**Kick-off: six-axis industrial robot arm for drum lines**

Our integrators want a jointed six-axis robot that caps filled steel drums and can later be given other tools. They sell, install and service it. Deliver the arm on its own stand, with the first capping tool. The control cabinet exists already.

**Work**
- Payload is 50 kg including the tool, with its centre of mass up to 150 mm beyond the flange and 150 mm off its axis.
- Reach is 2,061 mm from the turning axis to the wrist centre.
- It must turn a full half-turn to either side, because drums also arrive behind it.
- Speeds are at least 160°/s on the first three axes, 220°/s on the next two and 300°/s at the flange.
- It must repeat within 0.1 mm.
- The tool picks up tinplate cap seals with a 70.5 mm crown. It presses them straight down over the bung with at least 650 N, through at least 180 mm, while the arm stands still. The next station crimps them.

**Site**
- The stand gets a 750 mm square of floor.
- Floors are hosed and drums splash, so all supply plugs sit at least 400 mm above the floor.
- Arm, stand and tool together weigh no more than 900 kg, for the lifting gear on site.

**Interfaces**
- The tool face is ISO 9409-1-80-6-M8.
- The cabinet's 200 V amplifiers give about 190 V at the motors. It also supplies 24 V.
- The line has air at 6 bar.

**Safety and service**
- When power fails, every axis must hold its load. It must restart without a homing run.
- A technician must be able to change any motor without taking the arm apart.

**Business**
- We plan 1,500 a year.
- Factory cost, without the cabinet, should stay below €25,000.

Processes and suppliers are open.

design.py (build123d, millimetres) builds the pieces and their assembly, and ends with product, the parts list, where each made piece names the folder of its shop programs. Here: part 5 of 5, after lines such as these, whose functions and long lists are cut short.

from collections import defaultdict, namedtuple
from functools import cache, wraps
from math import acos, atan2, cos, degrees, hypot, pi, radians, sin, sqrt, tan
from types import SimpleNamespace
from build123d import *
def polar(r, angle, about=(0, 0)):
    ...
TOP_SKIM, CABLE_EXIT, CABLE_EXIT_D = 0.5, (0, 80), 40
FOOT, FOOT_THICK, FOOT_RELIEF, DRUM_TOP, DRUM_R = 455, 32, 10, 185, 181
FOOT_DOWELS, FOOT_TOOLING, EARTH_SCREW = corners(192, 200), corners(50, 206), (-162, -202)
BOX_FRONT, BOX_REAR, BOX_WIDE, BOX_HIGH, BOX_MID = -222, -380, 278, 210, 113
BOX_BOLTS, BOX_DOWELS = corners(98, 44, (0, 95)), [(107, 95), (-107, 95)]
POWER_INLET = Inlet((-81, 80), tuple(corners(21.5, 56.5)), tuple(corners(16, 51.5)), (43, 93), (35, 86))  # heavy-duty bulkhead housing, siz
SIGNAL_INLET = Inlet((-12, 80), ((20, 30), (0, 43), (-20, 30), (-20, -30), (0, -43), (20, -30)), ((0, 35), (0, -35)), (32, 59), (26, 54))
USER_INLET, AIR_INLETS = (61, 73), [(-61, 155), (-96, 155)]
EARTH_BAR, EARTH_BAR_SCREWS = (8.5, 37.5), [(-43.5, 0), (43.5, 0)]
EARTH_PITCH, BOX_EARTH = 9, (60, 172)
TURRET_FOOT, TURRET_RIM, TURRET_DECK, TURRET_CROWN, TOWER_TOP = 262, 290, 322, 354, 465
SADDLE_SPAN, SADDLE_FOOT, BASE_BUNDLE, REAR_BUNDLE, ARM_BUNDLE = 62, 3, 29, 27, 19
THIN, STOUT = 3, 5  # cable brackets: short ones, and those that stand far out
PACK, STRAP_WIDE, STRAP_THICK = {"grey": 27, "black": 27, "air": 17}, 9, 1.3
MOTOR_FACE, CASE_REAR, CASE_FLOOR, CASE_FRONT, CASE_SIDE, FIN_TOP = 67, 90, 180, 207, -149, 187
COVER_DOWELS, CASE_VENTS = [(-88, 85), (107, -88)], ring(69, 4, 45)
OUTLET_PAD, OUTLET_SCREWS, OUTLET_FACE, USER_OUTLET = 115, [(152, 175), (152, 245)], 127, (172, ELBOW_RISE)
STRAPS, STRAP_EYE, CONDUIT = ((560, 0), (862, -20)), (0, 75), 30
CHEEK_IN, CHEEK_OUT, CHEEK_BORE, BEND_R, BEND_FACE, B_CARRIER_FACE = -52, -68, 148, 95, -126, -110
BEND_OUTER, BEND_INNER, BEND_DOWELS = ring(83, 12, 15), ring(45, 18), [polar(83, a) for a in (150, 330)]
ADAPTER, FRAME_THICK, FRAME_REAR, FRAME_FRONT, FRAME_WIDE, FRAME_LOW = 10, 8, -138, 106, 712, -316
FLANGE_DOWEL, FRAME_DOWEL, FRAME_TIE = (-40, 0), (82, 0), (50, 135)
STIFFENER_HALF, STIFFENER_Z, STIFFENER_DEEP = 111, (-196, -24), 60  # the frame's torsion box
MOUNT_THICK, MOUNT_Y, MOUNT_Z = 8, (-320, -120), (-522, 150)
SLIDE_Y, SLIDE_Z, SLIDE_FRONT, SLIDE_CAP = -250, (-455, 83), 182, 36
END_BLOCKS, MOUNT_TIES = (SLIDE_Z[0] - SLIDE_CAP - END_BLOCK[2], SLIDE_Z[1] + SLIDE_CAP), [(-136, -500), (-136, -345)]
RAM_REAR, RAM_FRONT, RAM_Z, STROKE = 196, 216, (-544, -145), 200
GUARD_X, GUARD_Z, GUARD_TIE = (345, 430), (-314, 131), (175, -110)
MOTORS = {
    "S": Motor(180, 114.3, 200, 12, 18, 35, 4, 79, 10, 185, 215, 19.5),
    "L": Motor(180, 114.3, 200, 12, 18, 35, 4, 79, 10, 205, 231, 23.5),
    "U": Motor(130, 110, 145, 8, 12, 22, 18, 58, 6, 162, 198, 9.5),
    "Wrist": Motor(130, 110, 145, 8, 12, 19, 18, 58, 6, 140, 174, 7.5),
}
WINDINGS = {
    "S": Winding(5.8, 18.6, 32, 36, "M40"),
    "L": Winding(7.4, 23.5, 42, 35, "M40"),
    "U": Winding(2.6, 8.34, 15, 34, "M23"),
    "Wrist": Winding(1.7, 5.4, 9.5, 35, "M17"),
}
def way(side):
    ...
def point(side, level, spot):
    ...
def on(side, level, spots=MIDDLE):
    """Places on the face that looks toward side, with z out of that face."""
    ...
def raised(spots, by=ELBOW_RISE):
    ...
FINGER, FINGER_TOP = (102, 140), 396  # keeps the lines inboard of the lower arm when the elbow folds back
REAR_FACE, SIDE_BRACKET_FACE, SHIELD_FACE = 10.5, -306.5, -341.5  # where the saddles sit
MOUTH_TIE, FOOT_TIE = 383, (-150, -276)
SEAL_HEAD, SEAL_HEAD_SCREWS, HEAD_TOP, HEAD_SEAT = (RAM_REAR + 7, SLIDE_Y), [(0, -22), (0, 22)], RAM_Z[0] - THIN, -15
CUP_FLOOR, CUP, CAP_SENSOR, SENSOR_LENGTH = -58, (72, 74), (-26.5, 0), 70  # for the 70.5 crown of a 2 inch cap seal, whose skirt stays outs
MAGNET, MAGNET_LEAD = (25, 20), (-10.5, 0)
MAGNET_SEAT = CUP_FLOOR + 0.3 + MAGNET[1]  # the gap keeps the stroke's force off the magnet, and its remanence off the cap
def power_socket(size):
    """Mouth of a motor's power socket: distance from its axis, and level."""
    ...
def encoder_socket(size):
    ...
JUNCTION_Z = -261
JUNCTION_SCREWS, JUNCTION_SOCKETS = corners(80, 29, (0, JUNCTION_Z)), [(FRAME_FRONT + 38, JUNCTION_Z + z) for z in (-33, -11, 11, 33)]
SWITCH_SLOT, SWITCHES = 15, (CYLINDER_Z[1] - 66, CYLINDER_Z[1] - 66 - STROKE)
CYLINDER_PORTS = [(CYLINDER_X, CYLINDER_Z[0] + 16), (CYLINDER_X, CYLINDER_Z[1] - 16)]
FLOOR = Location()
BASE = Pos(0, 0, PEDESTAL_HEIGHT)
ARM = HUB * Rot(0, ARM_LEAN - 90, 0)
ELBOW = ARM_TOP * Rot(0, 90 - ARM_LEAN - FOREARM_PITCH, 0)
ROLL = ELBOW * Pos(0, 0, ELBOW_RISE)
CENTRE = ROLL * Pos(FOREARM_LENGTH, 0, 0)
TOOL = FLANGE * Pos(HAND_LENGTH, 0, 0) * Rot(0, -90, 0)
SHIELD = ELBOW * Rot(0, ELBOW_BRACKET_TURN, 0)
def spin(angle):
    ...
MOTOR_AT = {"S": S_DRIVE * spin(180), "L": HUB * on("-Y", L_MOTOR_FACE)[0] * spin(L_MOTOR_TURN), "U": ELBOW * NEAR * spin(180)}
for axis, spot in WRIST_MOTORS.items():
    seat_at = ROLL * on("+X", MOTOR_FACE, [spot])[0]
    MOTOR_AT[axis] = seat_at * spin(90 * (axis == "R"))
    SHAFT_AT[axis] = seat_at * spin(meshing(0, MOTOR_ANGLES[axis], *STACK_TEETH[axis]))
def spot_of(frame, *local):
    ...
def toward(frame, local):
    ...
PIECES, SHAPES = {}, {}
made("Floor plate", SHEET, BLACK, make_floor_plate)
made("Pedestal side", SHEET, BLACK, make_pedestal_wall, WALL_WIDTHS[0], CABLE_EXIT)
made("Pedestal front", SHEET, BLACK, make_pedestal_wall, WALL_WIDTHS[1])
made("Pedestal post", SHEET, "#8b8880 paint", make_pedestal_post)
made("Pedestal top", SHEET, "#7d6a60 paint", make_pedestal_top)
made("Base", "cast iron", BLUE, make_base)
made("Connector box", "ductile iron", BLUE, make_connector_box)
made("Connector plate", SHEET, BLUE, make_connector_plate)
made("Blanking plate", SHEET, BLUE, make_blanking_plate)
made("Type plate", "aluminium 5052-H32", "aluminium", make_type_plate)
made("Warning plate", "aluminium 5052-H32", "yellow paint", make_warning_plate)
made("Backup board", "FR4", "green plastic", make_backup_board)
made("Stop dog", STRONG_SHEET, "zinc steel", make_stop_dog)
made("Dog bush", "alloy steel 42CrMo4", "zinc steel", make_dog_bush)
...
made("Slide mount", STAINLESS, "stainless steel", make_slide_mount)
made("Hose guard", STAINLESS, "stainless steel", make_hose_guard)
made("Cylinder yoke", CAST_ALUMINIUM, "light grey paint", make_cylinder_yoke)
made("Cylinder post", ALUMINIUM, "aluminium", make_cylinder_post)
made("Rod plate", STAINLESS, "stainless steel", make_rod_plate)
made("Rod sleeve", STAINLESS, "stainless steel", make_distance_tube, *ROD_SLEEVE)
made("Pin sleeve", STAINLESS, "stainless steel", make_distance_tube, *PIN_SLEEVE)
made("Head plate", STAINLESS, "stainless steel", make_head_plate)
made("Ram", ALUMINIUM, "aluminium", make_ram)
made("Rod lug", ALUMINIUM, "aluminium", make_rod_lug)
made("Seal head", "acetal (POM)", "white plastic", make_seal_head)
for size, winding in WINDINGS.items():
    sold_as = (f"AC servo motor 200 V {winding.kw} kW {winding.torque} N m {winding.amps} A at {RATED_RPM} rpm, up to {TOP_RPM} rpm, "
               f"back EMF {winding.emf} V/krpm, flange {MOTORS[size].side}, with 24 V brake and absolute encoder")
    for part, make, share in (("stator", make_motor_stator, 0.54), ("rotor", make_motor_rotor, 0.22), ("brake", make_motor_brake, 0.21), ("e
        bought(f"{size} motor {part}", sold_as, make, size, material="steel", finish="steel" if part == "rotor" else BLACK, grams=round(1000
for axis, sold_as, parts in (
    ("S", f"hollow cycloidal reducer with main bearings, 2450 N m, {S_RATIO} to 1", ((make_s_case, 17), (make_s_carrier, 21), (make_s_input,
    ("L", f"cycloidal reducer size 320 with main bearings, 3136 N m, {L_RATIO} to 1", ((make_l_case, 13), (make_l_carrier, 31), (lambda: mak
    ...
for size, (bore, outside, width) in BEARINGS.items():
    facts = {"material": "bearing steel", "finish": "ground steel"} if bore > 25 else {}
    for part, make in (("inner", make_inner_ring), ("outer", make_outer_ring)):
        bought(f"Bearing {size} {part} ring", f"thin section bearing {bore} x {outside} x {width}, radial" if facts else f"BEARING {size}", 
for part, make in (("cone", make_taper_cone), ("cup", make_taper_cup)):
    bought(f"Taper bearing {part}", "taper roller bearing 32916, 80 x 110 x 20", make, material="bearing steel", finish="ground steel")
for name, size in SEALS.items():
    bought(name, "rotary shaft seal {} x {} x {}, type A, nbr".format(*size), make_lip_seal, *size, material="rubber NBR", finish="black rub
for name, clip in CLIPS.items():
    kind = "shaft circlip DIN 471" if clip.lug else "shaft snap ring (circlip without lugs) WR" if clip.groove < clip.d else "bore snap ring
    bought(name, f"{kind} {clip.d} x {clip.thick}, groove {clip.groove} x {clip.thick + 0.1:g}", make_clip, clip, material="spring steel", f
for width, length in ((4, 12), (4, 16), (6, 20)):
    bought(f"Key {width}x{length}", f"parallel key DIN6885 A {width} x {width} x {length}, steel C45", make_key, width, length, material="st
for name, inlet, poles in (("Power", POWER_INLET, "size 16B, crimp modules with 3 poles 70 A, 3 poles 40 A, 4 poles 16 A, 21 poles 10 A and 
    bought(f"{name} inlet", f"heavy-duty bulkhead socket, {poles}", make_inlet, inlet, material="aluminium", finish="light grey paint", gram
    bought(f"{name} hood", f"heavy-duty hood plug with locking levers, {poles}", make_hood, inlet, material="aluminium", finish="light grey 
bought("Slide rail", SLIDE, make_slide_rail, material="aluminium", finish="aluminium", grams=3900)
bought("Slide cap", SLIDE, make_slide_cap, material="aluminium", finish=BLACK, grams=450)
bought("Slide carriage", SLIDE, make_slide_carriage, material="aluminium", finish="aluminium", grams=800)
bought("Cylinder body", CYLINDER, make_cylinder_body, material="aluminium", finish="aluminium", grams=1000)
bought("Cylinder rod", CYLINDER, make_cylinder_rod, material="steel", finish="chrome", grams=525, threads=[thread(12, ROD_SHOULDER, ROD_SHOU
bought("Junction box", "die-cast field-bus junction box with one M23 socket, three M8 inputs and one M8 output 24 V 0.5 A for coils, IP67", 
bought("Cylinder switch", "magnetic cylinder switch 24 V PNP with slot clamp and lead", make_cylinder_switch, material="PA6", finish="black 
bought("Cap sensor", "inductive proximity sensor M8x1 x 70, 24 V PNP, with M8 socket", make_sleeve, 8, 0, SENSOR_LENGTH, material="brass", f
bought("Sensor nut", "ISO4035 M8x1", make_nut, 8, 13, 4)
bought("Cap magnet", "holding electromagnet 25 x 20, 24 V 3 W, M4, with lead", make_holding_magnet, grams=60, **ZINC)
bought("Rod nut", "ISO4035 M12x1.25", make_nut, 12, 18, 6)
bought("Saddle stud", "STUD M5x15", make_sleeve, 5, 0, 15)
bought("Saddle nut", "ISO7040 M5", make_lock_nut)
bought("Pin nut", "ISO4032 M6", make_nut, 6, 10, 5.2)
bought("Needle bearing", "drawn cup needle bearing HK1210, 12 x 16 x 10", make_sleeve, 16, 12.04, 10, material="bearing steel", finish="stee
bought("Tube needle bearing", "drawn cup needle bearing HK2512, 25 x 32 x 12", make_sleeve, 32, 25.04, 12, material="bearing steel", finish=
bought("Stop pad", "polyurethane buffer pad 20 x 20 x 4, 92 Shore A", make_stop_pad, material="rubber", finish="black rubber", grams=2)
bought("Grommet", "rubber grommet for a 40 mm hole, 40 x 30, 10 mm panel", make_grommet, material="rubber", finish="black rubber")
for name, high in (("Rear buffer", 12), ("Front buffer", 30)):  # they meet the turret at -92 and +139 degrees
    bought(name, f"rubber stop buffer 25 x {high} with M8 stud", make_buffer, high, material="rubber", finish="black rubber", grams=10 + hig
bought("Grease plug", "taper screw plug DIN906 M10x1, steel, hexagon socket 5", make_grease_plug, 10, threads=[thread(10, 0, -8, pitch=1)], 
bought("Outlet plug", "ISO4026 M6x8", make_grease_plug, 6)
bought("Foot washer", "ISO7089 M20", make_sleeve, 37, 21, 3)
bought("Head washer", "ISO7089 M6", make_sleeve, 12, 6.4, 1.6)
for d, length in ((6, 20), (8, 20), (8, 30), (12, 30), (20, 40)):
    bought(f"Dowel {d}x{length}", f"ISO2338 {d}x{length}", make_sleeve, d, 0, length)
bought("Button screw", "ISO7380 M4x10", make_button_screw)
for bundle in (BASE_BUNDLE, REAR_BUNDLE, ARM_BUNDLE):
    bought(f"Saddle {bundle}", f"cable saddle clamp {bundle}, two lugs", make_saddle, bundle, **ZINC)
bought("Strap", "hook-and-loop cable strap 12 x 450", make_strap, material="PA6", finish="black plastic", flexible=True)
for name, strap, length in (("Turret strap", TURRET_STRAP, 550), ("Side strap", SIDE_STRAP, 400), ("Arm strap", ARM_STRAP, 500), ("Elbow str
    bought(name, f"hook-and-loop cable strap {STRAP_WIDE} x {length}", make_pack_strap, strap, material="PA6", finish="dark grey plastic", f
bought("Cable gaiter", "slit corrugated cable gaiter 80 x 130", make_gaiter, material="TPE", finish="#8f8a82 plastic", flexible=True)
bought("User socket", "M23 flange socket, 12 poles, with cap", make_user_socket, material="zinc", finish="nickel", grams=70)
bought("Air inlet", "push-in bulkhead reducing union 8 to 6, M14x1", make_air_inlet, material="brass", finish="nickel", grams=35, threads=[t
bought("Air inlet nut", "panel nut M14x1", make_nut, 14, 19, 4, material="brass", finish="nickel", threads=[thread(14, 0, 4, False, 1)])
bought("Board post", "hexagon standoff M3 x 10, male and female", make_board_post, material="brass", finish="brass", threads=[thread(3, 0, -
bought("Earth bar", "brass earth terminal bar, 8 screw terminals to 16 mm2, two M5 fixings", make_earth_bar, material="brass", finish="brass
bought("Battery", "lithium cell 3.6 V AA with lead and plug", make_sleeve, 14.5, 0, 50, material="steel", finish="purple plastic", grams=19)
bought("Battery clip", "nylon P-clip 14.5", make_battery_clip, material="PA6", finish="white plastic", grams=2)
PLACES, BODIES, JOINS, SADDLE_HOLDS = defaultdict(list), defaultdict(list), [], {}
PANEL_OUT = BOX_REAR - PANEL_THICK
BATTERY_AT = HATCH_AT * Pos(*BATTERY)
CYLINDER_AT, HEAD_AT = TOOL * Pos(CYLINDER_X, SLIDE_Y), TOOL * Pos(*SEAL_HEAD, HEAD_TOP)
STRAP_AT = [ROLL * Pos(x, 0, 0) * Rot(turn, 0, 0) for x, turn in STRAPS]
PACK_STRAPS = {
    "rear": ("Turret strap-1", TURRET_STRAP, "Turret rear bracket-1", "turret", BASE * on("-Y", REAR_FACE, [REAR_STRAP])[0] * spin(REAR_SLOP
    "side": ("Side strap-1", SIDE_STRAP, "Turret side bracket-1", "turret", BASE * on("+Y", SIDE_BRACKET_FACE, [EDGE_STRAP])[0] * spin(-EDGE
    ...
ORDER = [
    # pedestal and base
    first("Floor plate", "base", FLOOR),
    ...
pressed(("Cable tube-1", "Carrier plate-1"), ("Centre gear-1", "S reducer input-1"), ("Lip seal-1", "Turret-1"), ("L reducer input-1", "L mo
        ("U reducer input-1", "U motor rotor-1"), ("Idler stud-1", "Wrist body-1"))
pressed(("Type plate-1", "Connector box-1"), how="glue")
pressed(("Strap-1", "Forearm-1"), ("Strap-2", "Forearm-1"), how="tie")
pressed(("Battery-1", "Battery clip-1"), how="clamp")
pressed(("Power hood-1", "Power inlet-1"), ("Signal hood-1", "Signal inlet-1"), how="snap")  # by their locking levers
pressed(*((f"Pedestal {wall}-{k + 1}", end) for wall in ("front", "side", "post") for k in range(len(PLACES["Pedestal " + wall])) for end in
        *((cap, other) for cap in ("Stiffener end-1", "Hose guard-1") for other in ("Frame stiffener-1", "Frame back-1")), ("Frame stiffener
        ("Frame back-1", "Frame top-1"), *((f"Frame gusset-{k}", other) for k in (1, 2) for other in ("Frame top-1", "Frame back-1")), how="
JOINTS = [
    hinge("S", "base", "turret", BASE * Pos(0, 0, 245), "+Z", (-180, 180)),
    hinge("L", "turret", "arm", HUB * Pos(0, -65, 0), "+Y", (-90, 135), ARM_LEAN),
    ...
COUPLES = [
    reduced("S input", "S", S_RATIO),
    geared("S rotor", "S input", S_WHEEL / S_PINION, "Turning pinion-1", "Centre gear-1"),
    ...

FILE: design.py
def drive(axis, unit, number, rated, peak, speed, **more):
    return {"joint": axis, "by": [f"{unit} motor stator-{number}", f"{unit} motor rotor-{number}"], "rated": rated, "peak": peak, "speed": speed, "brake": True, **more}


# Motor torque x ratio x 0.8, or the reducer's own rating where that is less.
# Stretched out level, with 50 kg at the load diagram's limit of 265 beyond the flange, L holds about 2700 N m and U 1100; at rest the brakes take over.
# Peak torque and top speed (3780 to 4900 rpm at the motors) last seconds and don't come together: the controller slows a move that lifts a full load at reach.
# The tool counts toward those 50 kg.
DRIVES = [
    drive("S", "S", 1, 2090, 5000, 180),
    drive("L", "L", 1, 2870, 7100, 178),
    drive("U", "U", 1, 1100, 2800, 178),
    drive("R", "Wrist", 1, 268, 670, 250),
    drive("B", "Wrist", 2, 268, 670, 250, **{"with": "R"}),
    drive("T", "Wrist", 3, 167, 410, 360, **{"with": "B"}),  # and with R
    {"joint": "press", "by": ["Cylinder body-1", "Cylinder rod-1"], "rated": 525, "peak": 754, "speed": 300},
]


# ---------------------------------------------------------------- wiring
# All supplies come from the controller's cabinet, which fuses them, and whose two-channel stop circuit cuts amplifiers and brakes.
#   200 V three-phase, one amplifier an axis, rated / peak S 32 / 77 A, L 42 / 104 A, U 15 / 38 A, R, B and T 9.5 / 16 A: power inlet, motor wires
#   24 V, 0.8 A for each brake, from the brake outputs: one pair beside each motor's wires
#   protective earth: the inlet's frame contact, which mates first, to the earth bar on the plate; from there to each motor and to the connector box
#   5 V, 0.1 A for each encoder, and its data pair: signal inlet, board J1, J2 to J7, two pairs of a screened three-pair cable
#   screens (FG): from each encoder's plug to the board, its four brass posts and the plate, and on through the signal inlet
#   3.6 V backup from the cell, which is changed at its hatch with the 5 V on: board J8 (J9 takes a spare), R1, R2 (16 mA into a short), D1, D2, encoder wires
#   24 V, 2 A and the sensor bus for the tool, from the line's cabinet: grey and black conduit, junction box, two cylinder switches and the cap sensor;
#     the box's output switches the cap magnet, 0.13 A
#   spare user wires, capped at both ends: from the socket on the base to the one on the elbow
#   6 bar for the cylinder, from the line's 5/2 valve: two air inlets, blue tubes; their unions are on the turret and not at the elbow

ENCODER_NETS = {axis: ["+5V", "GND", f"{axis}_D+", f"{axis}_D-", "VBAT", "GND", "FG"] for axis in "SLURBT"}
INLET_NETS = ["+5V", "GND"] + [net for nets in ENCODER_NETS.values() for net in nets[2:4]] + ["FG"]
# Motor and user wires are loose fine-stranded singles; with a thin cable for each brake and encoder they lie in a greased sleeve.
# The 290 that lie along S are twisted 165 degrees each way, or 570 a metre; the encoder cables bear 570, the stoutest singles 600.
MOTOR_LEADS = {"S": "10 mm2 PTFE", "L": "16 mm2 PTFE", "U": "2.5 mm2 silicone", **dict.fromkeys("RBT", "1.5 mm2 silicone")}
MARKED = {"keyed": "axis letter on each lead"}


def lead(frame, *points):
    return [spot_of(frame, *p) for p in points]


def hold(frame, at, along, **how):
    return {**how, "at": spot_of(frame, *at), "along": toward(frame, along)}


def finger_hold(z, r, along=(-0.65, 0.3, 0.7)):
    """A tie for a line of radius r, which slants inboard over the finger's edge."""
    return hold(SHIELD, (*polar(r, 245, (FINGER[0], CASE_SIDE - STOUT)), z), along, tie="Elbow bracket-1")


def end(copy, by, frame, at, out, **ways):
    return {"on": copy, "by": by, "at": spot_of(frame, *at), "out": toward(frame, out), **{k: toward(frame, v) for k, v in ways.items()}}


def inlet_end(copy, inlet, count, columns, pitch):
    y, z = inlet.at
    pins = {str(k + 1): spot_of(BASE, BOX_REAR + 10, y + pitch * (k % columns - (columns - 1) / 2), z + 1.5 * pitch * (k // columns - (count // columns - 1) / 2)) for k in range(count)}
    return end(copy, "ferrule", BASE, (BOX_REAR + 10, y, z), "+X") | {"pins": pins}


def power_pins():
    """Four crimp modules and the frame's earth. L has the 70 A contacts, U those of 16 A, S those of 40 A, and wrist and brakes those of 10 A."""
    phases = {axis: [f"{axis}_{phase}" for phase in "UVW"] for axis in MOTOR_LEADS}
    brakes = {axis: [f"{axis}_BRAKE{pole}" for pole in "+-"] for axis in MOTOR_LEADS}
    modules = [  # rows: level in the module, pitch, nets
        [(0, 14, phases["L"][:2])],  # 2 x 70 A
        [(-3, 0, phases["L"][2:]), (4, 6, phases["U"])],  # 1 x 70 A, 4 x 16 A
        [(-3, 9, phases["S"]), (4, 6, brakes["S"] + brakes["L"])],  # 3 x 40 A, 4 x 10 A
        [(-4.5, 5, phases["R"] + phases["B"]), (0, 5, phases["T"] + brakes["U"]), (4.5, 5, brakes["R"] + brakes["B"] + brakes["T"])],  # 17 x 10 A
    ]
    rows = [(14.6 * (k - 1.5) + level, pitch, nets) for k, module in enumerate(modules) for level, pitch, nets in module]
    y, z = POWER_INLET.at
    return {net: spot_of(BASE, BOX_REAR + 10, y + pitch * (n - (len(nets) - 1) / 2), z + level) for level, pitch, nets in rows + [(-34, 0, ["PE"])] for n, net in enumerate(nets)}


def motor_ends(axis):
    size, number = (axis, 1) if axis in MOTORS else ("Wrist", "RBT".index(axis) + 1)
    (power, level), (signal, height) = power_socket(size), encoder_socket(size)
    exits = {"S": ("+Z", "+X"), "L": ("-Y", "+X"), "U": ("+X", "+X")}.get(axis, ("-Z", "-Z"))
    return {
        f"{axis} power": end(f"{size} motor brake-{number}", f"{WINDINGS[size].plug} 6", MOTOR_AT[axis], (power, 0, level), "+X", exit=exits[0]) | MARKED,
        f"{axis} encoder": end(f"{size} motor encoder-{number}", "M12 8", MOTOR_AT[axis] * spin(35), (signal, 0, height), "+X", exit=exits[1]) | MARKED,
    }


def motor_wires(k, axis):
    amps, size = WINDINGS[axis if axis in WINDINGS else "Wrist"].amps, MOTOR_LEADS[axis]
    leads = [(f"{axis}_{phase}", colour, amps) for phase, colour in zip("UVW", ("red", "white", "black"))]
    return [[net, f"earth.{k + 2}" if net == "PE" else f"power.{net}", f"{axis} power.{n}", f"{size} flex 600 V {colour}", load]
            for n, (net, colour, load) in enumerate(leads + [("PE", "green-yellow", 0)], 1)]


def brake_pair(axis):
    cores = [[f"{axis}_BRAKE{pole}", f"{axis}_BRAKE{pole}", pin, colour, 0.8] for pole, pin, colour in (("+", "5", "brown"), ("-", "6", "blue"))]
    return {"kind": "2x0.25 PTFE 600 V robot cable", "d": 3, "from": "power", "to": f"{axis} power", "cores": cores}


def encoder_cable(k, axis):
    """Three pairs under one screen: supply, data and battery."""
    cores = (("red 0.14 mm2", 0.1), ("black 0.14 mm2", 0.1), ("blue", 0.02), ("white", 0.02), ("orange", 0.01), ("brown", 0.01), ("grey", 0.02))
    return {"kind": "3x2x0.08 screened robot cable", "d": 3.5, "from": f"J{k + 2}", "to": f"{axis} encoder",
            "cores": [[net, str(n), str(n), *core] for n, (net, core) in enumerate(zip(ENCODER_NETS[axis], cores), 1)]}


def screened(kind, start, finish, nets, amps):
    """Twisted pairs, pin to pin; the last net is the screen's drain wire."""
    colours = ["red", "black"] + ["blue", "white"] * (len(nets) // 2 - 1) + ["grey"]
    return {"kind": kind, "from": start, "to": finish, "cores": [[net, str(n), str(n), colour, amps if n < 3 else 0.02] for n, (net, colour) in enumerate(zip(nets, colours), 1)]}


def covered(cover, *via):
    return {"via": list(via), "cover": cover}


def couplings(out, other):
    """Where the air hoses and user wires pass from the arm's harness to the dress pack: two push-in reducing unions and a plug pair on the turret."""
    spots = {"union 1": ("fitting", (-145, -25, 411)), "union 2": ("fitting", (-145, -39, 411)), "user plug": ("M8 8", (-85, -30, 460))}
    return {name: {"by": by, "at": spot_of(BASE, *at), "out": toward(BASE, out), "body": "turret", "mates": f"{other}.{name}"} for name, (by, at) in spots.items()}


def hose(start, finish, d=8, bore=5):
    return {"kind": f"PU hose {d}x{bore} blue", "d": d, "from": start, "to": finish}


USER_WIRES = list(enumerate(("white", "brown", "green", "yellow", "grey", "pink", "blue", "red"), 1))
ARM_HARNESS = {
    "name": "Arm", "after": "User socket-1",
    "ends": {
        # the crimp contacts go down the cable tube loose, and then click into their modules
        "power": end("Power inlet-1", "ferrule", BASE, (BOX_REAR + 10, *POWER_INLET.at), "+X") | {"pins": power_pins(), "fitted_in_place": True},
        "earth": end("Earth bar-1", "ferrule", BASE, (BOX_REAR + 12, *EARTH_BAR), "+X", row="+Y") | {"pitch": EARTH_PITCH},
        "box": end("Connector box-1", "ring M6", BASE, (BOX_FRONT - 14, *BOX_EARTH), "+Y", row="-X"),
        **{f"J{k}": {"board": "Backup board-1", "ref": f"J{k}"} | MARKED for k in range(2, 8)},
        **{name: plug for axis in MOTOR_LEADS for name, plug in motor_ends(axis).items()},
        "user": end("User socket-2", "solder", BASE, (BOX_REAR + 10, *USER_INLET), "+X", row="+Y") | {"pitch": 2},
        **{f"air {k + 1}": end(f"Air inlet-{k + 1}", "fitting", BASE, (PANEL_OUT + 20, *spot), "+X") for k, spot in enumerate(AIR_INLETS)},
        **couplings("+X", "Dress pack"),
    },
    "holds": {
        **SADDLE_HOLDS,
        "encoders": hold(BASE, (-318, 25, 135), (0.2, -0.4, -1)),
        "mouth": hold(BASE, (0, REAR_FACE - 15, MOUTH_TIE), "+Z", tie="Turret rear bracket-1"),
        "turret": hold(BASE, (-218, REAR_FACE - REAR_BUNDLE / 2, 440), "-X"),
        "tower": hold(BASE, (-185, 125, 375), (0.6, 1, 0)),
        "finger": finger_hold(306, 10.7),
        "top": hold(ELBOW, (165, -35, 374), "+Y", tie="Elbow top bracket-1"),
        "over": hold(ELBOW, (165, 75, 374), "+Y", tie="Elbow top bracket-1"),
        "rear fan": hold(ELBOW, (-130, 30, 315), (-1, -0.1, -0.7)),
    },
    "runs": [
        # service loops: the plate is wired 220 off the box
        covered("ties", "power", 370, *lead(BASE, (-300, -95, 110), (-275, -85, 170), (-325, -45, 170), (-335, -25, 110)), "base"),
        covered("ties", "earth", 370, *lead(BASE, (-320, 50, 40), (-280, 100, 55), (-320, 100, 95), (-335, 45, 70)), "base"),
        ["earth", 440, *lead(BASE, (-310, -40, 36), (-270, 0, 36), (-262, 95, 75), (-300, 108, 150)), "box"],
        *([f"J{k}", length, "encoders"] for k, length in enumerate((72, 70, 73, 83, 100, 115), 2)),
        covered("ties", "encoders", 290, *lead(BASE, (-290, 50, 115), (-262, 50, 160), (-262, -5, 165), (-300, -5, 125)), "base"),
        covered("sleeve", "user", 370, *lead(BASE, (-320, 85, 110), (-290, 90, 180), (-255, 85, 135), (-310, 45, 100)), "base"),
        ["air 1", 370, *lead(BASE, (-300, -30, 190), (-255, -45, 150), (-300, -55, 120), (-335, -30, 88)), "base"],
        ["air 2", 370, *lead(BASE, (-290, -112, 160), (-258, -108, 100), (-300, -90, 45), (-330, -35, 58)), "base"],
        # one bundle through S, hung on the axis, so that nothing winds round it or drags it over the tube's mouth
        covered("grey sleeve", "base", 602, *lead(BASE, (-165, 0, 62), (-80, 0, 25), (-20, 0, 85), (-8, 0, 230)), "mouth"),
        covered("grey sleeve", "mouth", 222, *lead(BASE, (-60, -3, 442)), "rear"),
        *(["mouth", length, *lead(BASE, (-40, y, 418)), f"union {k}"] for k, length, y in ((1, 176, -16), (2, 178, -24))),
        covered("sleeve", "mouth", 104, "user plug"),
        ["rear", 28, "turret"],
        covered("grey sleeve", "turret", 490, *lead(BASE, (-290, -70, 410), (-290, -205, 365), (-200, -280, 375)), "side"),
        covered("grey sleeve", "side", 605, *lead(BASE, (10, -292, 405), (85, -286, 455), (120, -284, 535), (95, -282, 605)), "low"),
        covered("sleeve", "low", 280, "high"),

        covered("grey sleeve", "high", 655, *lead(ARM, (590, -308, 45), (675, -292, 85), (765, -285, 60), (822, -288, -15), (868, -305, -110)), "elbow"),
        covered("grey sleeve", "elbow", 234, *lead(SHIELD, (135, -270, 250)), "finger"),
        covered("grey sleeve", "finger", 262, *lead(ELBOW, (185, -130, 345)), "top"),
        covered("grey sleeve", "top", 110, "over"),
        covered("grey sleeve", "over", 385, *lead(ELBOW, (135, 116, 374), (70, 118, 362), (-30, 80, 362)), "rear fan"),
        *(covered("sleeve", "rear fan", length, f"{axis} power") for axis, length in zip("RBT", (145, 180, 265))),
        *(covered("sleeve", "rear fan", length, f"{axis} encoder") for axis, length in zip("RBT", (200, 105, 180))),
        *(covered("sleeve", "rear fan", length, *lead(ELBOW, (-175, 40, 180), (-175, 110, 50)), plug) for plug, length in (("U power", 388), ("U encoder", 486))),
        covered("sleeve", "turret", 270, *lead(BASE, (-280, 50, 440)), "S power"),
        covered("sleeve", "turret", 455, *lead(BASE, (-275, 40, 480), (-260, 190, 620)), "S encoder"),
        covered("sleeve", "turret", 270, *lead(BASE, (-280, 25, 415), (-240, 70, 385)), "tower"),
        *(covered("sleeve", "tower", length, *lead(BASE, (-110, 215, 375), (-20, 220, 390)), plug) for plug, length in (("L power", 295), ("L encoder", 430))),
    ],
    "wires": [["PE", a, b, MOTOR_LEADS["L"] + " flex 600 V green-yellow"] for a, b in (("power.PE", "earth.1"), ("earth.8", "box.1"))]
    + [wire for k, axis in enumerate(MOTOR_LEADS) for wire in motor_wires(k, axis)]
    + [[f"USER{n}", f"user.{n}", f"user plug.{n}", f"AWG26 PTFE flex {colour}", 0.5] for n, colour in USER_WIRES],
    "cables": [encoder_cable(k, axis) for k, axis in enumerate(ENCODER_NETS)] + [brake_pair(axis) for axis in MOTOR_LEADS]
    + [hose(f"air {k}", f"union {k}", 6, 4) for k in (1, 2)],
}

PANEL_HARNESS = {
    "name": "Panel", "after": "Earth bar-1",
    "ends": {"signal": inlet_end("Signal inlet-1", SIGNAL_INLET, len(INLET_NETS), 3, 5), "J1": {"board": "Backup board-1", "ref": "J1"}},
    "runs": [["signal", 145, *lead(BASE, (-325, 10, 120)), "J1"]],
    "cables": [screened("7x2x0.14 screened cable", "signal", "J1", INLET_NETS, 0.6)],
}

CELL_PLUG = (-348, 75, 118)
BATTERY_HARNESSES = [{
    "name": "Battery tail", "after": "Backup board-1",
    "ends": {"J8": {"board": "Backup board-1", "ref": "J8"},
             "socket": {"by": "JST SM 2", "at": spot_of(BASE, *CELL_PLUG), "out": toward(BASE, "-Y"), "mates": "Battery.plug"}},
    "runs": [["J8", 170, *lead(BASE, (-335, -5, 160), (-345, -5, 120)), "socket"]],
    "wires": [["CELL", "socket.1", "J8.1", "AWG26 red", 0.01], ["GND", "socket.2", "J8.2", "AWG26 black", 0.01]],
}, {
    "name": "Battery", "after": "Battery-1",
    "ends": {"cell": end("Battery-1", "lead", BATTERY_AT, (25, 0, 8.25), "+X", row="+Y") | {"pitch": 9},
             "plug": {"by": "JST SM 2", "at": spot_of(BASE, *CELL_PLUG), "out": toward(BASE, "+Y"), "mates": "Battery tail.socket"}},
    "runs": [["cell", 55, "plug"]],
    "wires": [["CELL", "cell.1", "plug.1", "AWG26 red", 0.01], ["GND", "cell.2", "plug.2", "AWG26 black", 0.01]],
}]


def outside(frame, at, out):
    return {"by": "open", "at": spot_of(frame, *at), "out": toward(frame, out)}


def supply_lead(name, inlet, d):
    y, z = inlet.at[0], inlet.at[1] - inlet.body[1] / 2 + 21
    return {
        "name": f"{name} lead",
        "ends": {"hood": end(f"{name} inlet-1", "heavy-duty", BASE, (PANEL_OUT - 108, y, z), "-X") | {"drawn": f"{name} hood-1"}, "cabinet": outside(FLOOR, (-560, y, 60), "+Z")},
        "runs": [["hood", 585, *lead(BASE, (-590, y, -20)), "cabinet"]],
        "cables": [{"kind": "controller cable", "d": d, "from": "hood", "to": "cabinet"}],
    }


# Side by side from strap to strap: each line's free length to its next hold, and the points that it is led through.
PACK_HOLDS = ("rear", "side", "low", "high", "elbow", "finger")
PACK_FRAMES = (BASE, BASE, ARM, ARM, SHIELD, SHIELD)
PACK_WAYS = {
    "grey": [(440, (-292, -66, 425), (-320, -145, 390), (-306, -232, 372), (-248, -298, 378)),
             (685, (-100, -312, 442), (-20, -316, 436), (65, -320, 428), (132, -320, 462), (165, -318, 535), (158, -312, 610), (105, -305, 672)),
             (270,),
             (655, (590, -328, 42), (666, -326, 78), (746, -322, 74), (817, -320, 35), (868, -320, -25), (908, -320, -95)),
             (252, (120, -298, 295), (120, -238, 345)),
             (570, (48, -130, 422), (-15, -108, 440), (-96, -100, 440), (-158, -72, 430), (-186, -8, 418), (-168, 68, 402))],
    "black": [(385, (-274, -64, 404), (-294, -148, 380), (-284, -222, 376), (-238, -276, 390)),
              (625, (-100, -288, 456), (-20, -303, 461), (60, -312, 456), (114, -314, 484), (138, -314, 540), (132, -310, 600), (88, -304, 650)),
              (270,),
              (685, (582, -322, 66), (664, -308, 99), (752, -300, 91), (828, -297, 47), (880, -293, -18), (914, -286, -92)),
              (204, (118, -266, 288)),
              (555, (40, -122, 392), (-18, -102, 416), (-94, -92, 418), (-146, -62, 414), (-166, -8, 410), (-152, 60, 402))],
    "air": [(385, (-258, -66, 386), (-278, -155, 358), (-250, -235, 346)),
            (690, (-25, -288, 362), (56, -292, 384), (125, -298, 430), (180, -302, 520), (178, -303, 618), (120, -302, 690)),
            (270,),
            (630, (598, -330, 20), (668, -334, 57), (741, -334, 55), (803, -330, 20), (849, -320, -37), (896, -301, -101)),
            (225, (100, -288, 290), (100, -235, 328)),
            (590, (42, -138, 408), (-18, -120, 432), (-96, -114, 434), (-164, -86, 426), (-198, -12, 414), (-180, 72, 400))],
}


def dress_holds():
    """Straps bundle the pack on each bracket; where it only passes an edge."""
    holds = {f"{line} {at}": hold(frame, (0, *eye), "-X" if at in ("rear", "elbow") else "+X", by=copy)
             for at, (copy, strap, _, _, frame) in PACK_STRAPS.items() for line, eye in zip(PACK, strap.eyes)}
    holds["air side"] = hold(BASE, (*FOOT_TIE, TURRET_DECK + STOUT + 14), "+X", tie="Turret side bracket-1")
    return holds | {f"{line} finger": finger_hold(z, d / 2 + 0.5, (-0.65, 0.5, 0.55)) for (line, d), z in zip(PACK.items(), (384, 346, 362))}


def dress_runs(line, cover=None):
    holds = [f"{line} {at}" for at in PACK_HOLDS] + ["crest"]
    spans = [[a, length, *lead(frame, *points), b] for a, b, frame, (length, *points) in zip(holds, holds[1:], PACK_FRAMES, PACK_WAYS[line])]
    return [covered(cover, *span) if cover else span for span in spans]


DRESS_HARNESS = {
    "name": "Dress pack", "after": "Strap-2",
    "ends": {
        **couplings("-X", "Arm"),
        "outlet": end("User socket-1", "solder", ELBOW, (OUTLET_FACE - 14, *USER_OUTLET), "-X", row="+Y") | {"pitch": 2},
        "bus": outside(FLOOR, (0, 400, 10), (0, -1, 0.4)),
        "line": outside(FLOOR, (-600, -400, 30), (0, -0.7, 0.7)),
        **{f"port {k + 1}": end("Cylinder body-1", "fitting", TOOL, (x, SLIDE_Y + 43, z), "+Y") for k, (x, z) in enumerate(CYLINDER_PORTS)},
        "tool": end("Junction box-1", "M23 12", TOOL, (FRAME_FRONT + 32, 0, JUNCTION_Z - 65), "-Z", exit="+X"),
    },
    "holds": {
        "bus mouth": hold(BASE, (0, REAR_FACE + STOUT + 2.3, MOUTH_TIE), "+Z", tie="Turret rear bracket-1"),
        "bus cover": hold(BASE, (-85, -31, 432), "-X"),
        **dress_holds(),
        "crest": hold(ELBOW, (140, 140, 379), (1, 0.35, 0), tie="Elbow top bracket-1"),
        "forearm": hold(STRAP_AT[0], (0, *STRAP_EYE), "+X", by="Strap-1"),
        "neck": hold(STRAP_AT[1], (0, *STRAP_EYE), "+X", by="Strap-2"),
        "frame": hold(TOOL, (*FRAME_TIE, 1), "+X", tie="Frame top-1"),
        "fan": hold(TOOL, (200, 80, -12), (0.5, -0.5, -0.7)),
    },
    "runs": [
        ["bus", 1115, *lead(FLOOR, (0, 280, CABLE_EXIT[1]), (0, 210, CABLE_EXIT[1]), (20, 40, 300)), *lead(BASE, (30, 20, 40), (12, 20, 200)), "bus mouth"],
        ["bus mouth", 125, *lead(BASE, (-22, 8, 420)), "bus cover"],
        covered("conduit 20", "bus cover", 137, "black rear"),
        covered("grey conduit 20", "user plug", 116, "grey rear"), ["union 1", 70, "air rear"], ["union 2", 70, "air rear"],
        covered("grey conduit 20", "line", 1830, *lead(BASE, (-380, -700, -330), (-80, -640, -280), (-100, -400, -220), (-264, -345, -73), (-322, -340, 110), (-285, -325, 275)), "air side"),
        *dress_runs("grey", "grey conduit 20"), *dress_runs("black", "conduit 20"), *dress_runs("air", "ties"),
        covered("conduit 22", "crest", 1115, *lead(ELBOW, (215, 240, 365), (190, 400, 320), (260, 460, 260), (320, 330, 260), (335, 160, 310), (420, 35, 330)), "forearm"),
        ["crest", 420, *lead(ELBOW, (165, 215, 345), (90, 235, 300), (45, 185, 245)), "outlet"],
        covered("conduit 22", "forearm", 307, *lead(ROLL, (710, 14, 88)), "neck"),
        covered("sleeve", "neck", 970, *lead(CENTRE, (-40, 135, 75)), *lead(TOOL, (110, 300, 200), (20, 380, 120), (-60, 230, 40)), "frame"),
        covered("sleeve", "frame", 180, *lead(TOOL, (125, 130, 12)), "fan"), ["fan", 420, *lead(TOOL, (236, -80, -212)), "port 1"], ["fan", 330, *lead(TOOL, (236, -110, 30)), "port 2"],
        covered("sleeve", "fan", 444, *lead(TOOL, (250, 30, -270)), "tool"),
    ],
    "cables": [
        {"kind": "8x0.14 robot cable", "d": 4.4, "from": "user plug", "to": "outlet", "cores": [[f"USER{n}", str(n), str(n), colour, 0.5] for n, colour in USER_WIRES]},
        {"kind": "8x0.5 robot cable", "d": 7.5, "from": "line", "to": "tool", "amps": 2},
        {"kind": "2x0.25 screened robot cable", "d": 4, "from": "bus", "to": "tool", "amps": 0.1},
        *(hose(f"union {k}", f"port {k}") for k in (1, 2)),
    ],
}


def tool_lead(name, socket, unit, runs, holds=None, cores=3, d=3.5, amps=0.1, **plug):
    x, z = JUNCTION_SOCKETS[socket]
    box = end("Junction box-1", "M8 3", TOOL, (x, -103, z), "-Y") | {"keyed": "socket's number on each lead"} | plug
    return {"name": name, "ends": {"unit": unit, "box": box}, "holds": holds or {}, "runs": [["unit", *runs, "box"]],
            "cables": [{"kind": f"{cores}x0.14 robot cable", "d": d, "from": "unit", "to": "box", "amps": amps}]}


def mount_ties(beside, above):
    return {name: hold(TOOL, (FRAME_FRONT + MOUNT_THICK + 2, y + beside, z + above), "+Z", tie="Slide mount-1") for name, (y, z) in zip(("low", "high"), MOUNT_TIES)}


GUARD_HOLD = {"guard": hold(TOOL, (GUARD_TIE[0], -STIFFENER_HALF - STOUT - 2, GUARD_TIE[1]), "-Z", tie="Hose guard-1")}
TOOL_HARNESSES = [
    tool_lead("Cap sensor", 0, end("Cap sensor-1", "M8 3", HEAD_AT, (*CAP_SENSOR, CUP_FLOOR + 0.5 + SENSOR_LENGTH), "+Z", exit="+Y"),
              [310, *lead(TOOL, (150, -160, -620)), "low", 160, "high", 80], mount_ties(8, 3)),
    # its field-wireable plug goes on once the lead is through the head
    tool_lead("Cap magnet", 1, end("Cap magnet-1", "lead", HEAD_AT, (*MAGNET_LEAD, MAGNET_SEAT), "+Z"),
              [58, "ram", 350, *lead(TOOL, (186, -215, -510), (160, -150, -630)), "low", 160, "high", 100],
              {"ram": hold(HEAD_AT, (-9.8, 3, 18), (0, 0.3, 1), tie="Ram-1"), **mount_ties(15, -3)}, 2, 3, 0.13, fitted_in_place=True),
    *(tool_lead(f"Ram {name} switch", 3 - k, end(f"Cylinder switch-{k + 1}", "lead", CYLINDER_AT, (SWITCH_SLOT, 33, SWITCHES[k] + 5), "+Y"), *way_down)
      for k, (name, *way_down) in enumerate((("up", [200, "guard", 190], GUARD_HOLD), ("down", [165])))),
]

EARTH_HARNESS = {
    "name": "Earth",
    "ends": {"base": end("Base-1", "ring M6", BASE, (*EARTH_SCREW, FOOT_THICK), "-Y", row="+Z"), "floor": outside(FLOOR, (-175, -370, 20), "+Z")},
    "runs": [["base", 625, *lead(BASE, (-172, -315, 10)), "floor"]],
    "wires": [["PE", "base.1", "floor.1", "6 mm2 green-yellow"]],
}

HARNESSES = [ARM_HARNESS, PANEL_HARNESS, *BATTERY_HARNESSES, DRESS_HARNESS, *TOOL_HARNESSES, EARTH_HARNESS, supply_lead("Power", POWER_INLET, 26), supply_lead("Signal", SIGNAL_INLET, 16)]


def dowel_holes(side, level, spots):
    """Each pair is reamed in one set-up, and held to a close position, so that any cover goes on any housing."""
    return [{"at": list(point(side, level, spot) - way(side) * 5), "size": "H7", "position": 0.02} for spot in spots]


TOLERANCES = {
    "Base": {"features": dowel_holes("-X", BOX_FRONT, BOX_DOWELS)},
    "Connector box": {"features": dowel_holes("+X", BOX_FRONT, BOX_DOWELS)},
    "Elbow housing": {"features": dowel_holes("-X", CASE_REAR, raised(COVER_DOWELS))},
    "Gear cover": {"features": dowel_holes("+X", CASE_REAR, COVER_DOWELS)},
    "Wrist body": {"features": dowel_holes("-Y", CHEEK_OUT, BEND_DOWELS)},
    "Bend cover": {"features": dowel_holes("-Z", -CHEEK_OUT, BEND_DOWELS)},
}


def placed(name):
    return [at * SHAPES[name]() for at in PLACES[name]]


def tapped_holes(name):
    """The threads of a piece, as its features give them."""
    return [{"male": False, "d": f.d, "pitch": f.pitch, "from": spot_of(at), "to": spot_of(at, 0, 0, -f.depth)}
            for f in SHAPES[name]().features if f.kind == "tap" for at in on(f.side, f.level, f.spots)]


if __name__ == "__main__":
    assembly = Compound(children=[
        *placed("Floor plate"),  # Floor plate
        *placed("Pedestal side"),  # Pedestal side
        *placed("Pedestal front"),  # Pedestal front
        *placed("Pedestal post"),  # Pedestal post
        *placed("Pedestal top"),  # Pedestal top
        *placed("Base"),  # Base
        *placed("Connector box"),  # Connector box
        *placed("Connector plate"),  # Connector plate
        *placed("Blanking plate"),  # Blanking plate
        *placed("Type plate"),  # Type plate
        *placed("Warning plate"),  # Warning plate
        *placed("Backup board"),  # Backup board
        *placed("Stop dog"),  # Stop dog
        *placed("Dog bush"),  # Dog bush
        *placed("Stop block"),  # Stop block
        *placed("Carrier plate"),  # Carrier plate
        *placed("Cable tube"),  # Cable tube
        *placed("Tube liner"),  # Tube liner
        *placed("Centre gear"),  # Centre gear
        *placed("Turning pinion"),  # Turning pinion
        *placed("Large end washer"),  # Large end washer
        *placed("Turret"),  # Turret
        *placed("Lower arm"),  # Lower arm
        *placed("Elbow housing"),  # Elbow housing
        *placed("Gear cover"),  # Gear cover
        *placed("Roll housing"),  # Roll housing
        *placed("Roll spindle"),  # Roll spindle
        *placed("Roll spacer"),  # Roll spacer
        *placed("Roll pinion"),  # Roll pinion
        *placed("Bend pinion"),  # Bend pinion
        *placed("Flange pinion"),  # Flange pinion
        *placed("End washer"),  # End washer
        *placed("Roll wheel"),  # Roll wheel
        *placed("Bend wheel"),  # Bend wheel
        *placed("Flange wheel"),  # Flange wheel
        *placed("Forearm"),  # Forearm
        *placed("Drive tube"),  # Drive tube
        *placed("Seal sleeve"),  # Seal sleeve
        *placed("Inner shaft"),  # Inner shaft
        *placed("Tube spacer"),  # Tube spacer
        *placed("Shaft spacer"),  # Shaft spacer
        *placed("Bend mitre gear"),  # Bend mitre gear
        *placed("Flange mitre gear"),  # Flange mitre gear
        *placed("Front cap"),  # Front cap
        *placed("Wrist body"),  # Wrist body
        *placed("Bend cartridge"),  # Bend cartridge
        *placed("Flange cartridge"),  # Flange cartridge
        *placed("Cross shaft"),  # Cross shaft
        *placed("First side gear"),  # First side gear
        *placed("Idler gear"),  # Idler gear
        *placed("Second side gear"),  # Second side gear
        *placed("Idler stud"),  # Idler stud
        *placed("Idler retainer"),  # Idler retainer
        *placed("Bend cover"),  # Bend cover
        *placed("Side cover"),  # Side cover
        *placed("Tool flange"),  # Tool flange
        *placed("Base bracket"),  # Base bracket
        *placed("Turret rear bracket"),  # Turret rear bracket
        *placed("Turret side bracket"),  # Turret side bracket
        *placed("Arm low bracket"),  # Arm low bracket
        *placed("Arm high bracket"),  # Arm high bracket
        *placed("Elbow bracket"),  # Elbow bracket
        *placed("Elbow top bracket"),  # Elbow top bracket
        *placed("Outlet bracket"),  # Outlet bracket
        *placed("Tool adapter"),  # Tool adapter
        *placed("Frame top"),  # Frame top
        *placed("Frame back"),  # Frame back
        *placed("Frame gusset"),  # Frame gusset
        *placed("Frame ring"),  # Frame ring
        *placed("Frame stiffener"),  # Frame stiffener
        *placed("Stiffener end"),  # Stiffener end
        *placed("End block"),  # End block
        *placed("Slide mount"),  # Slide mount
        *placed("Cylinder yoke"),  # Cylinder yoke
        *placed("Cylinder post"),  # Cylinder post
        *placed("Hose guard"),  # Hose guard
        *placed("Rod plate"),  # Rod plate
        *placed("Rod sleeve"),  # Rod sleeve
        *placed("Pin sleeve"),  # Pin sleeve
        *placed("Head plate"),  # Head plate
        *placed("Ram"),  # Ram
        *placed("Rod lug"),  # Rod lug
        *placed("Seal head"),  # Seal head
        *placed("S motor stator"),  # S motor stator
        *placed("S motor rotor"),  # S motor rotor
        *placed("S motor brake"),  # S motor brake
        *placed("S motor encoder"),  # S motor encoder
        *placed("L motor stator"),  # L motor stator
        *placed("L motor rotor"),  # L motor rotor
        *placed("L motor brake"),  # L motor brake
        *placed("L motor encoder"),  # L motor encoder
        *placed("U motor stator"),  # U motor stator
        *placed("U motor rotor"),  # U motor rotor
        *placed("U motor brake"),  # U motor brake
        *placed("U motor encoder"),  # U motor encoder
        *placed("Wrist motor stator"),  # Wrist motor stator
        *placed("Wrist motor rotor"),  # Wrist motor rotor
        *placed("Wrist motor brake"),  # Wrist motor brake
        *placed("Wrist motor encoder"),  # Wrist motor encoder
        *placed("S reducer case"),  # S reducer case
        *placed("S reducer carrier"),  # S reducer carrier
        *placed("S reducer input"),  # S reducer input
        *placed("L reducer case"),  # L reducer case
        *placed("L reducer carrier"),  # L reducer carrier
        *placed("L reducer input"),  # L reducer input
        *placed("U reducer case"),  # U reducer case
        *placed("U reducer carrier"),  # U reducer carrier
        *placed("U reducer input"),  # U reducer input
        *placed("R reducer case"),  # R reducer case
        *placed("R reducer carrier"),  # R reducer carrier
        *placed("R reducer input"),  # R reducer input
        *placed("B reducer case"),  # B reducer case
        *placed("B reducer carrier"),  # B reducer carrier
        *placed("B reducer input"),  # B reducer input
        *placed("T reducer case"),  # T reducer case
        *placed("T reducer carrier"),  # T reducer carrier
        *placed("T reducer input"),  # T reducer input
        *placed("Bearing 608 inner ring"),  # Bearing 608 inner ring
        *placed("Bearing 608 outer ring"),  # Bearing 608 outer ring
        *placed("Bearing 6001 inner ring"),  # Bearing 6001 inner ring
        *placed("Bearing 6001 outer ring"),  # Bearing 6001 outer ring
        *placed("Bearing 6805 inner ring"),  # Bearing 6805 inner ring
        *placed("Bearing 6805 outer ring"),  # Bearing 6805 outer ring
        *placed("Bearing 6808 inner ring"),  # Bearing 6808 inner ring
        *placed("Bearing 6808 outer ring"),  # Bearing 6808 outer ring
        *placed("Bearing 6812 inner ring"),  # Bearing 6812 inner ring
        *placed("Bearing 6812 outer ring"),  # Bearing 6812 outer ring
        *placed("Bearing 6818 inner ring"),  # Bearing 6818 inner ring
        *placed("Bearing 6818 outer ring"),  # Bearing 6818 outer ring
        *placed("Bearing 6910 inner ring"),  # Bearing 6910 inner ring
        *placed("Bearing 6910 outer ring"),  # Bearing 6910 outer ring
        *placed("Taper bearing cone"),  # Taper bearing cone
        *placed("Taper bearing cup"),  # Taper bearing cup
        *placed("Lip seal"),  # Lip seal
        *placed("Roll seal"),  # Roll seal
        *placed("Tube seal"),  # Tube seal
        *placed("Side seal"),  # Side seal
        *placed("Bend seal"),  # Bend seal
        *placed("Circlip 12"),  # Circlip 12
        *placed("Snap ring 25"),  # Snap ring 25
        *placed("Snap ring 40"),  # Snap ring 40
        *placed("Snap ring 50"),  # Snap ring 50
        *placed("Snap ring 37"),  # Snap ring 37
        *placed("Snap ring 52"),  # Snap ring 52
        *placed("Sems screw M6x80"),  # Sems screw M6x80
        *placed("Sems screw M8x45"),  # Sems screw M8x45
        *placed("Sems screw M10x35"),  # Sems screw M10x35
        *placed("Sems screw M10x45"),  # Sems screw M10x45
        *placed("Flanged screw M16x50"),  # Flanged screw M16x50
        *placed("Key 4x12"),  # Key 4x12
        *placed("Key 4x16"),  # Key 4x16
        *placed("Key 6x20"),  # Key 6x20
        *placed("Power inlet"),  # Power inlet
        *placed("Power hood"),  # Power hood
        *placed("Signal inlet"),  # Signal inlet
        *placed("Signal hood"),  # Signal hood
        *placed("Slide rail"),  # Slide rail
        *placed("Slide cap"),  # Slide cap
        *placed("Slide carriage"),  # Slide carriage
        *placed("Cylinder body"),  # Cylinder body
        *placed("Cylinder rod"),  # Cylinder rod
        *placed("Junction box"),  # Junction box
        *placed("Cylinder switch"),  # Cylinder switch
        *placed("Cap sensor"),  # Cap sensor
        *placed("Sensor nut"),  # Sensor nut
        *placed("Cap magnet"),  # Cap magnet
        *placed("Rod nut"),  # Rod nut
        *placed("Pin nut"),  # Pin nut
        *placed("Saddle stud"),  # Saddle stud
        *placed("Saddle nut"),  # Saddle nut
        *placed("Needle bearing"),  # Needle bearing
        *placed("Tube needle bearing"),  # Tube needle bearing
        *placed("Stop pad"),  # Stop pad
        *placed("Grommet"),  # Grommet
        *placed("Rear buffer"),  # Rear buffer
        *placed("Front buffer"),  # Front buffer
        *placed("Grease plug"),  # Grease plug
        *placed("Outlet plug"),  # Outlet plug
        *placed("Foot washer"),  # Foot washer
        *placed("Head washer"),  # Head washer
        *placed("Dowel 6x20"),  # Dowel 6x20
        *placed("Dowel 8x20"),  # Dowel 8x20

        *placed("Dowel 8x30"),  # Dowel 8x30
        *placed("Dowel 12x30"),  # Dowel 12x30
        *placed("Dowel 20x40"),  # Dowel 20x40
        *placed("Button screw"),  # Button screw
        *placed("Saddle 29"),  # Saddle 29
        *placed("Saddle 27"),  # Saddle 27
        *placed("Saddle 19"),  # Saddle 19
        *placed("Strap"),  # Strap
        *placed("Turret strap"),  # Turret strap
        *placed("Side strap"),  # Side strap
        *placed("Arm strap"),  # Arm strap
        *placed("Elbow strap"),  # Elbow strap
        *placed("Cable gaiter"),  # Cable gaiter
        *placed("User socket"),  # User socket
        *placed("Air inlet"),  # Air inlet
        *placed("Air inlet nut"),  # Air inlet nut
        *placed("Board post"),  # Board post
        *placed("Earth bar"),  # Earth bar
        *placed("Battery"),  # Battery
        *placed("Battery clip"),  # Battery clip
        *placed("Screw M20x60"),  # Screw M20x60
        *placed("Screw M6x14"),  # Screw M6x14
        *placed("Screw M6x8"),  # Screw M6x8
        *placed("Screw M16x40"),  # Screw M16x40
        *placed("Screw M12x45"),  # Screw M12x45
        *placed("Screw M16x80"),  # Screw M16x80
        *placed("Screw M16x35"),  # Screw M16x35
        *placed("Screw M12x70"),  # Screw M12x70
        *placed("Screw M12x40"),  # Screw M12x40
        *placed("Screw M8x16"),  # Screw M8x16
        *placed("Screw M12x35"),  # Screw M12x35
        *placed("Screw M16x50"),  # Screw M16x50
        *placed("Screw M10x40"),  # Screw M10x40
        *placed("Screw M6x80"),  # Screw M6x80
        *placed("Screw M8x25"),  # Screw M8x25
        *placed("Screw M6x25"),  # Screw M6x25
        *placed("Screw M10x80"),  # Screw M10x80
        *placed("Screw M8x30"),  # Screw M8x30
        *placed("Screw M6x55"),  # Screw M6x55
        *placed("Screw M6x30"),  # Screw M6x30
        *placed("Screw M6x20"),  # Screw M6x20
        *placed("Screw M4x30"),  # Screw M4x30
        *placed("Screw M5x20"),  # Screw M5x20
        *placed("Screw M6x45"),  # Screw M6x45
        *placed("Screw M4x12"),  # Screw M4x12
        *placed("Screw M4x16"),  # Screw M4x16
        *placed("Screw M3x8"),  # Screw M3x8
        *placed("Screw M8x20"),  # Screw M8x20
        *placed("Screw M6x16"),  # Screw M6x16
        *placed("Screw M6x50"),  # Screw M6x50
        *placed("Screw M6x70"),  # Screw M6x70
        *placed("Screw M4x8"),  # Screw M4x8
        *placed("Screw M4x6"),  # Screw M4x6
        *placed("Screw M5x12"),  # Screw M5x12
    ])

    for name, facts in PIECES.items():
        if "bought" in facts and (holes := tapped_holes(name)):
            facts["threads"] = holes

    product = {
        "name": "Six-axis industrial robot, 50 kg, with drum sealing tool",
        "yearly": 1500,
        "pieces": PIECES,
        "bodies": BODIES,
        "joins": JOINS,
        "joints": JOINTS,
        "couples": COUPLES,
        "followers": [{"joint": "dog", "between": ["Stop dog-1", "Stop block-1"], "pushed": True}],
        "stops": [{"joint": "press", "at": 0, "between": ["Cylinder rod-1", "Cylinder body-1"]},
                  {"joint": "press", "at": STROKE, "between": ["Slide carriage-1", "Slide cap-1"]}],
        "drives": DRIVES,
        "tools": [{"on": "Tool flange-1", "at": spot_of(TOOL), "payload_kg": 50}],
        "harnesses": HARNESSES,
        "tolerances": TOLERANCES,
        "order": ORDER,
        "show": [
            {"move": {"S": 50, "L": 60, "U": 10, "B": 50, "T": 45}, "seconds": 1.4},
            {"move": {"press": STROKE}, "seconds": 0.9},
            {"move": {"press": 0}, "seconds": 0.9},
            {"move": {"S": 0, "L": 35, "U": 20, "R": 60, "B": 80, "T": 0}, "seconds": 1},
            {"move": {"S": -50, "L": 70, "U": 25, "R": 0, "B": 45, "T": -60}, "seconds": 1},
            {"move": {"press": STROKE}, "seconds": 0.9},
            {"move": {"press": 0}, "seconds": 0.9},
            {"move": {"S": 0, "L": 0, "U": 0, "B": 0, "T": 0}, "seconds": 1.2},
        ],
        "stands": False,
        "mounted": ["Floor plate-1"],
        "spec": {
            "grams": 550000 + 190000 + 41000,  # the robot, and estimates for pedestal and tool
            "mates": [["Tool flange-1", "PCD 80"]],
            "loads": [
                {"on": "Tool flange-1", "newtons": 490, "way": [0, 0, -1], "at": spot_of(TOOL)},
                {"on": "Seal head-1", "newtons": 754, "way": [0, 0, 1], "at": spot_of(TOOL, *SEAL_HEAD, HEAD_TOP + CUP_FLOOR)},
            ],
            "flows": [{"of": "air", "bar": 6, "in": spot_of(BASE, PANEL_OUT - 16, *inlet), "out": spot_of(TOOL, x, SLIDE_Y + 30, z), "bore": 4}
                      for inlet, (x, z) in zip(AIR_INLETS, CYLINDER_PORTS)],
        },
    }
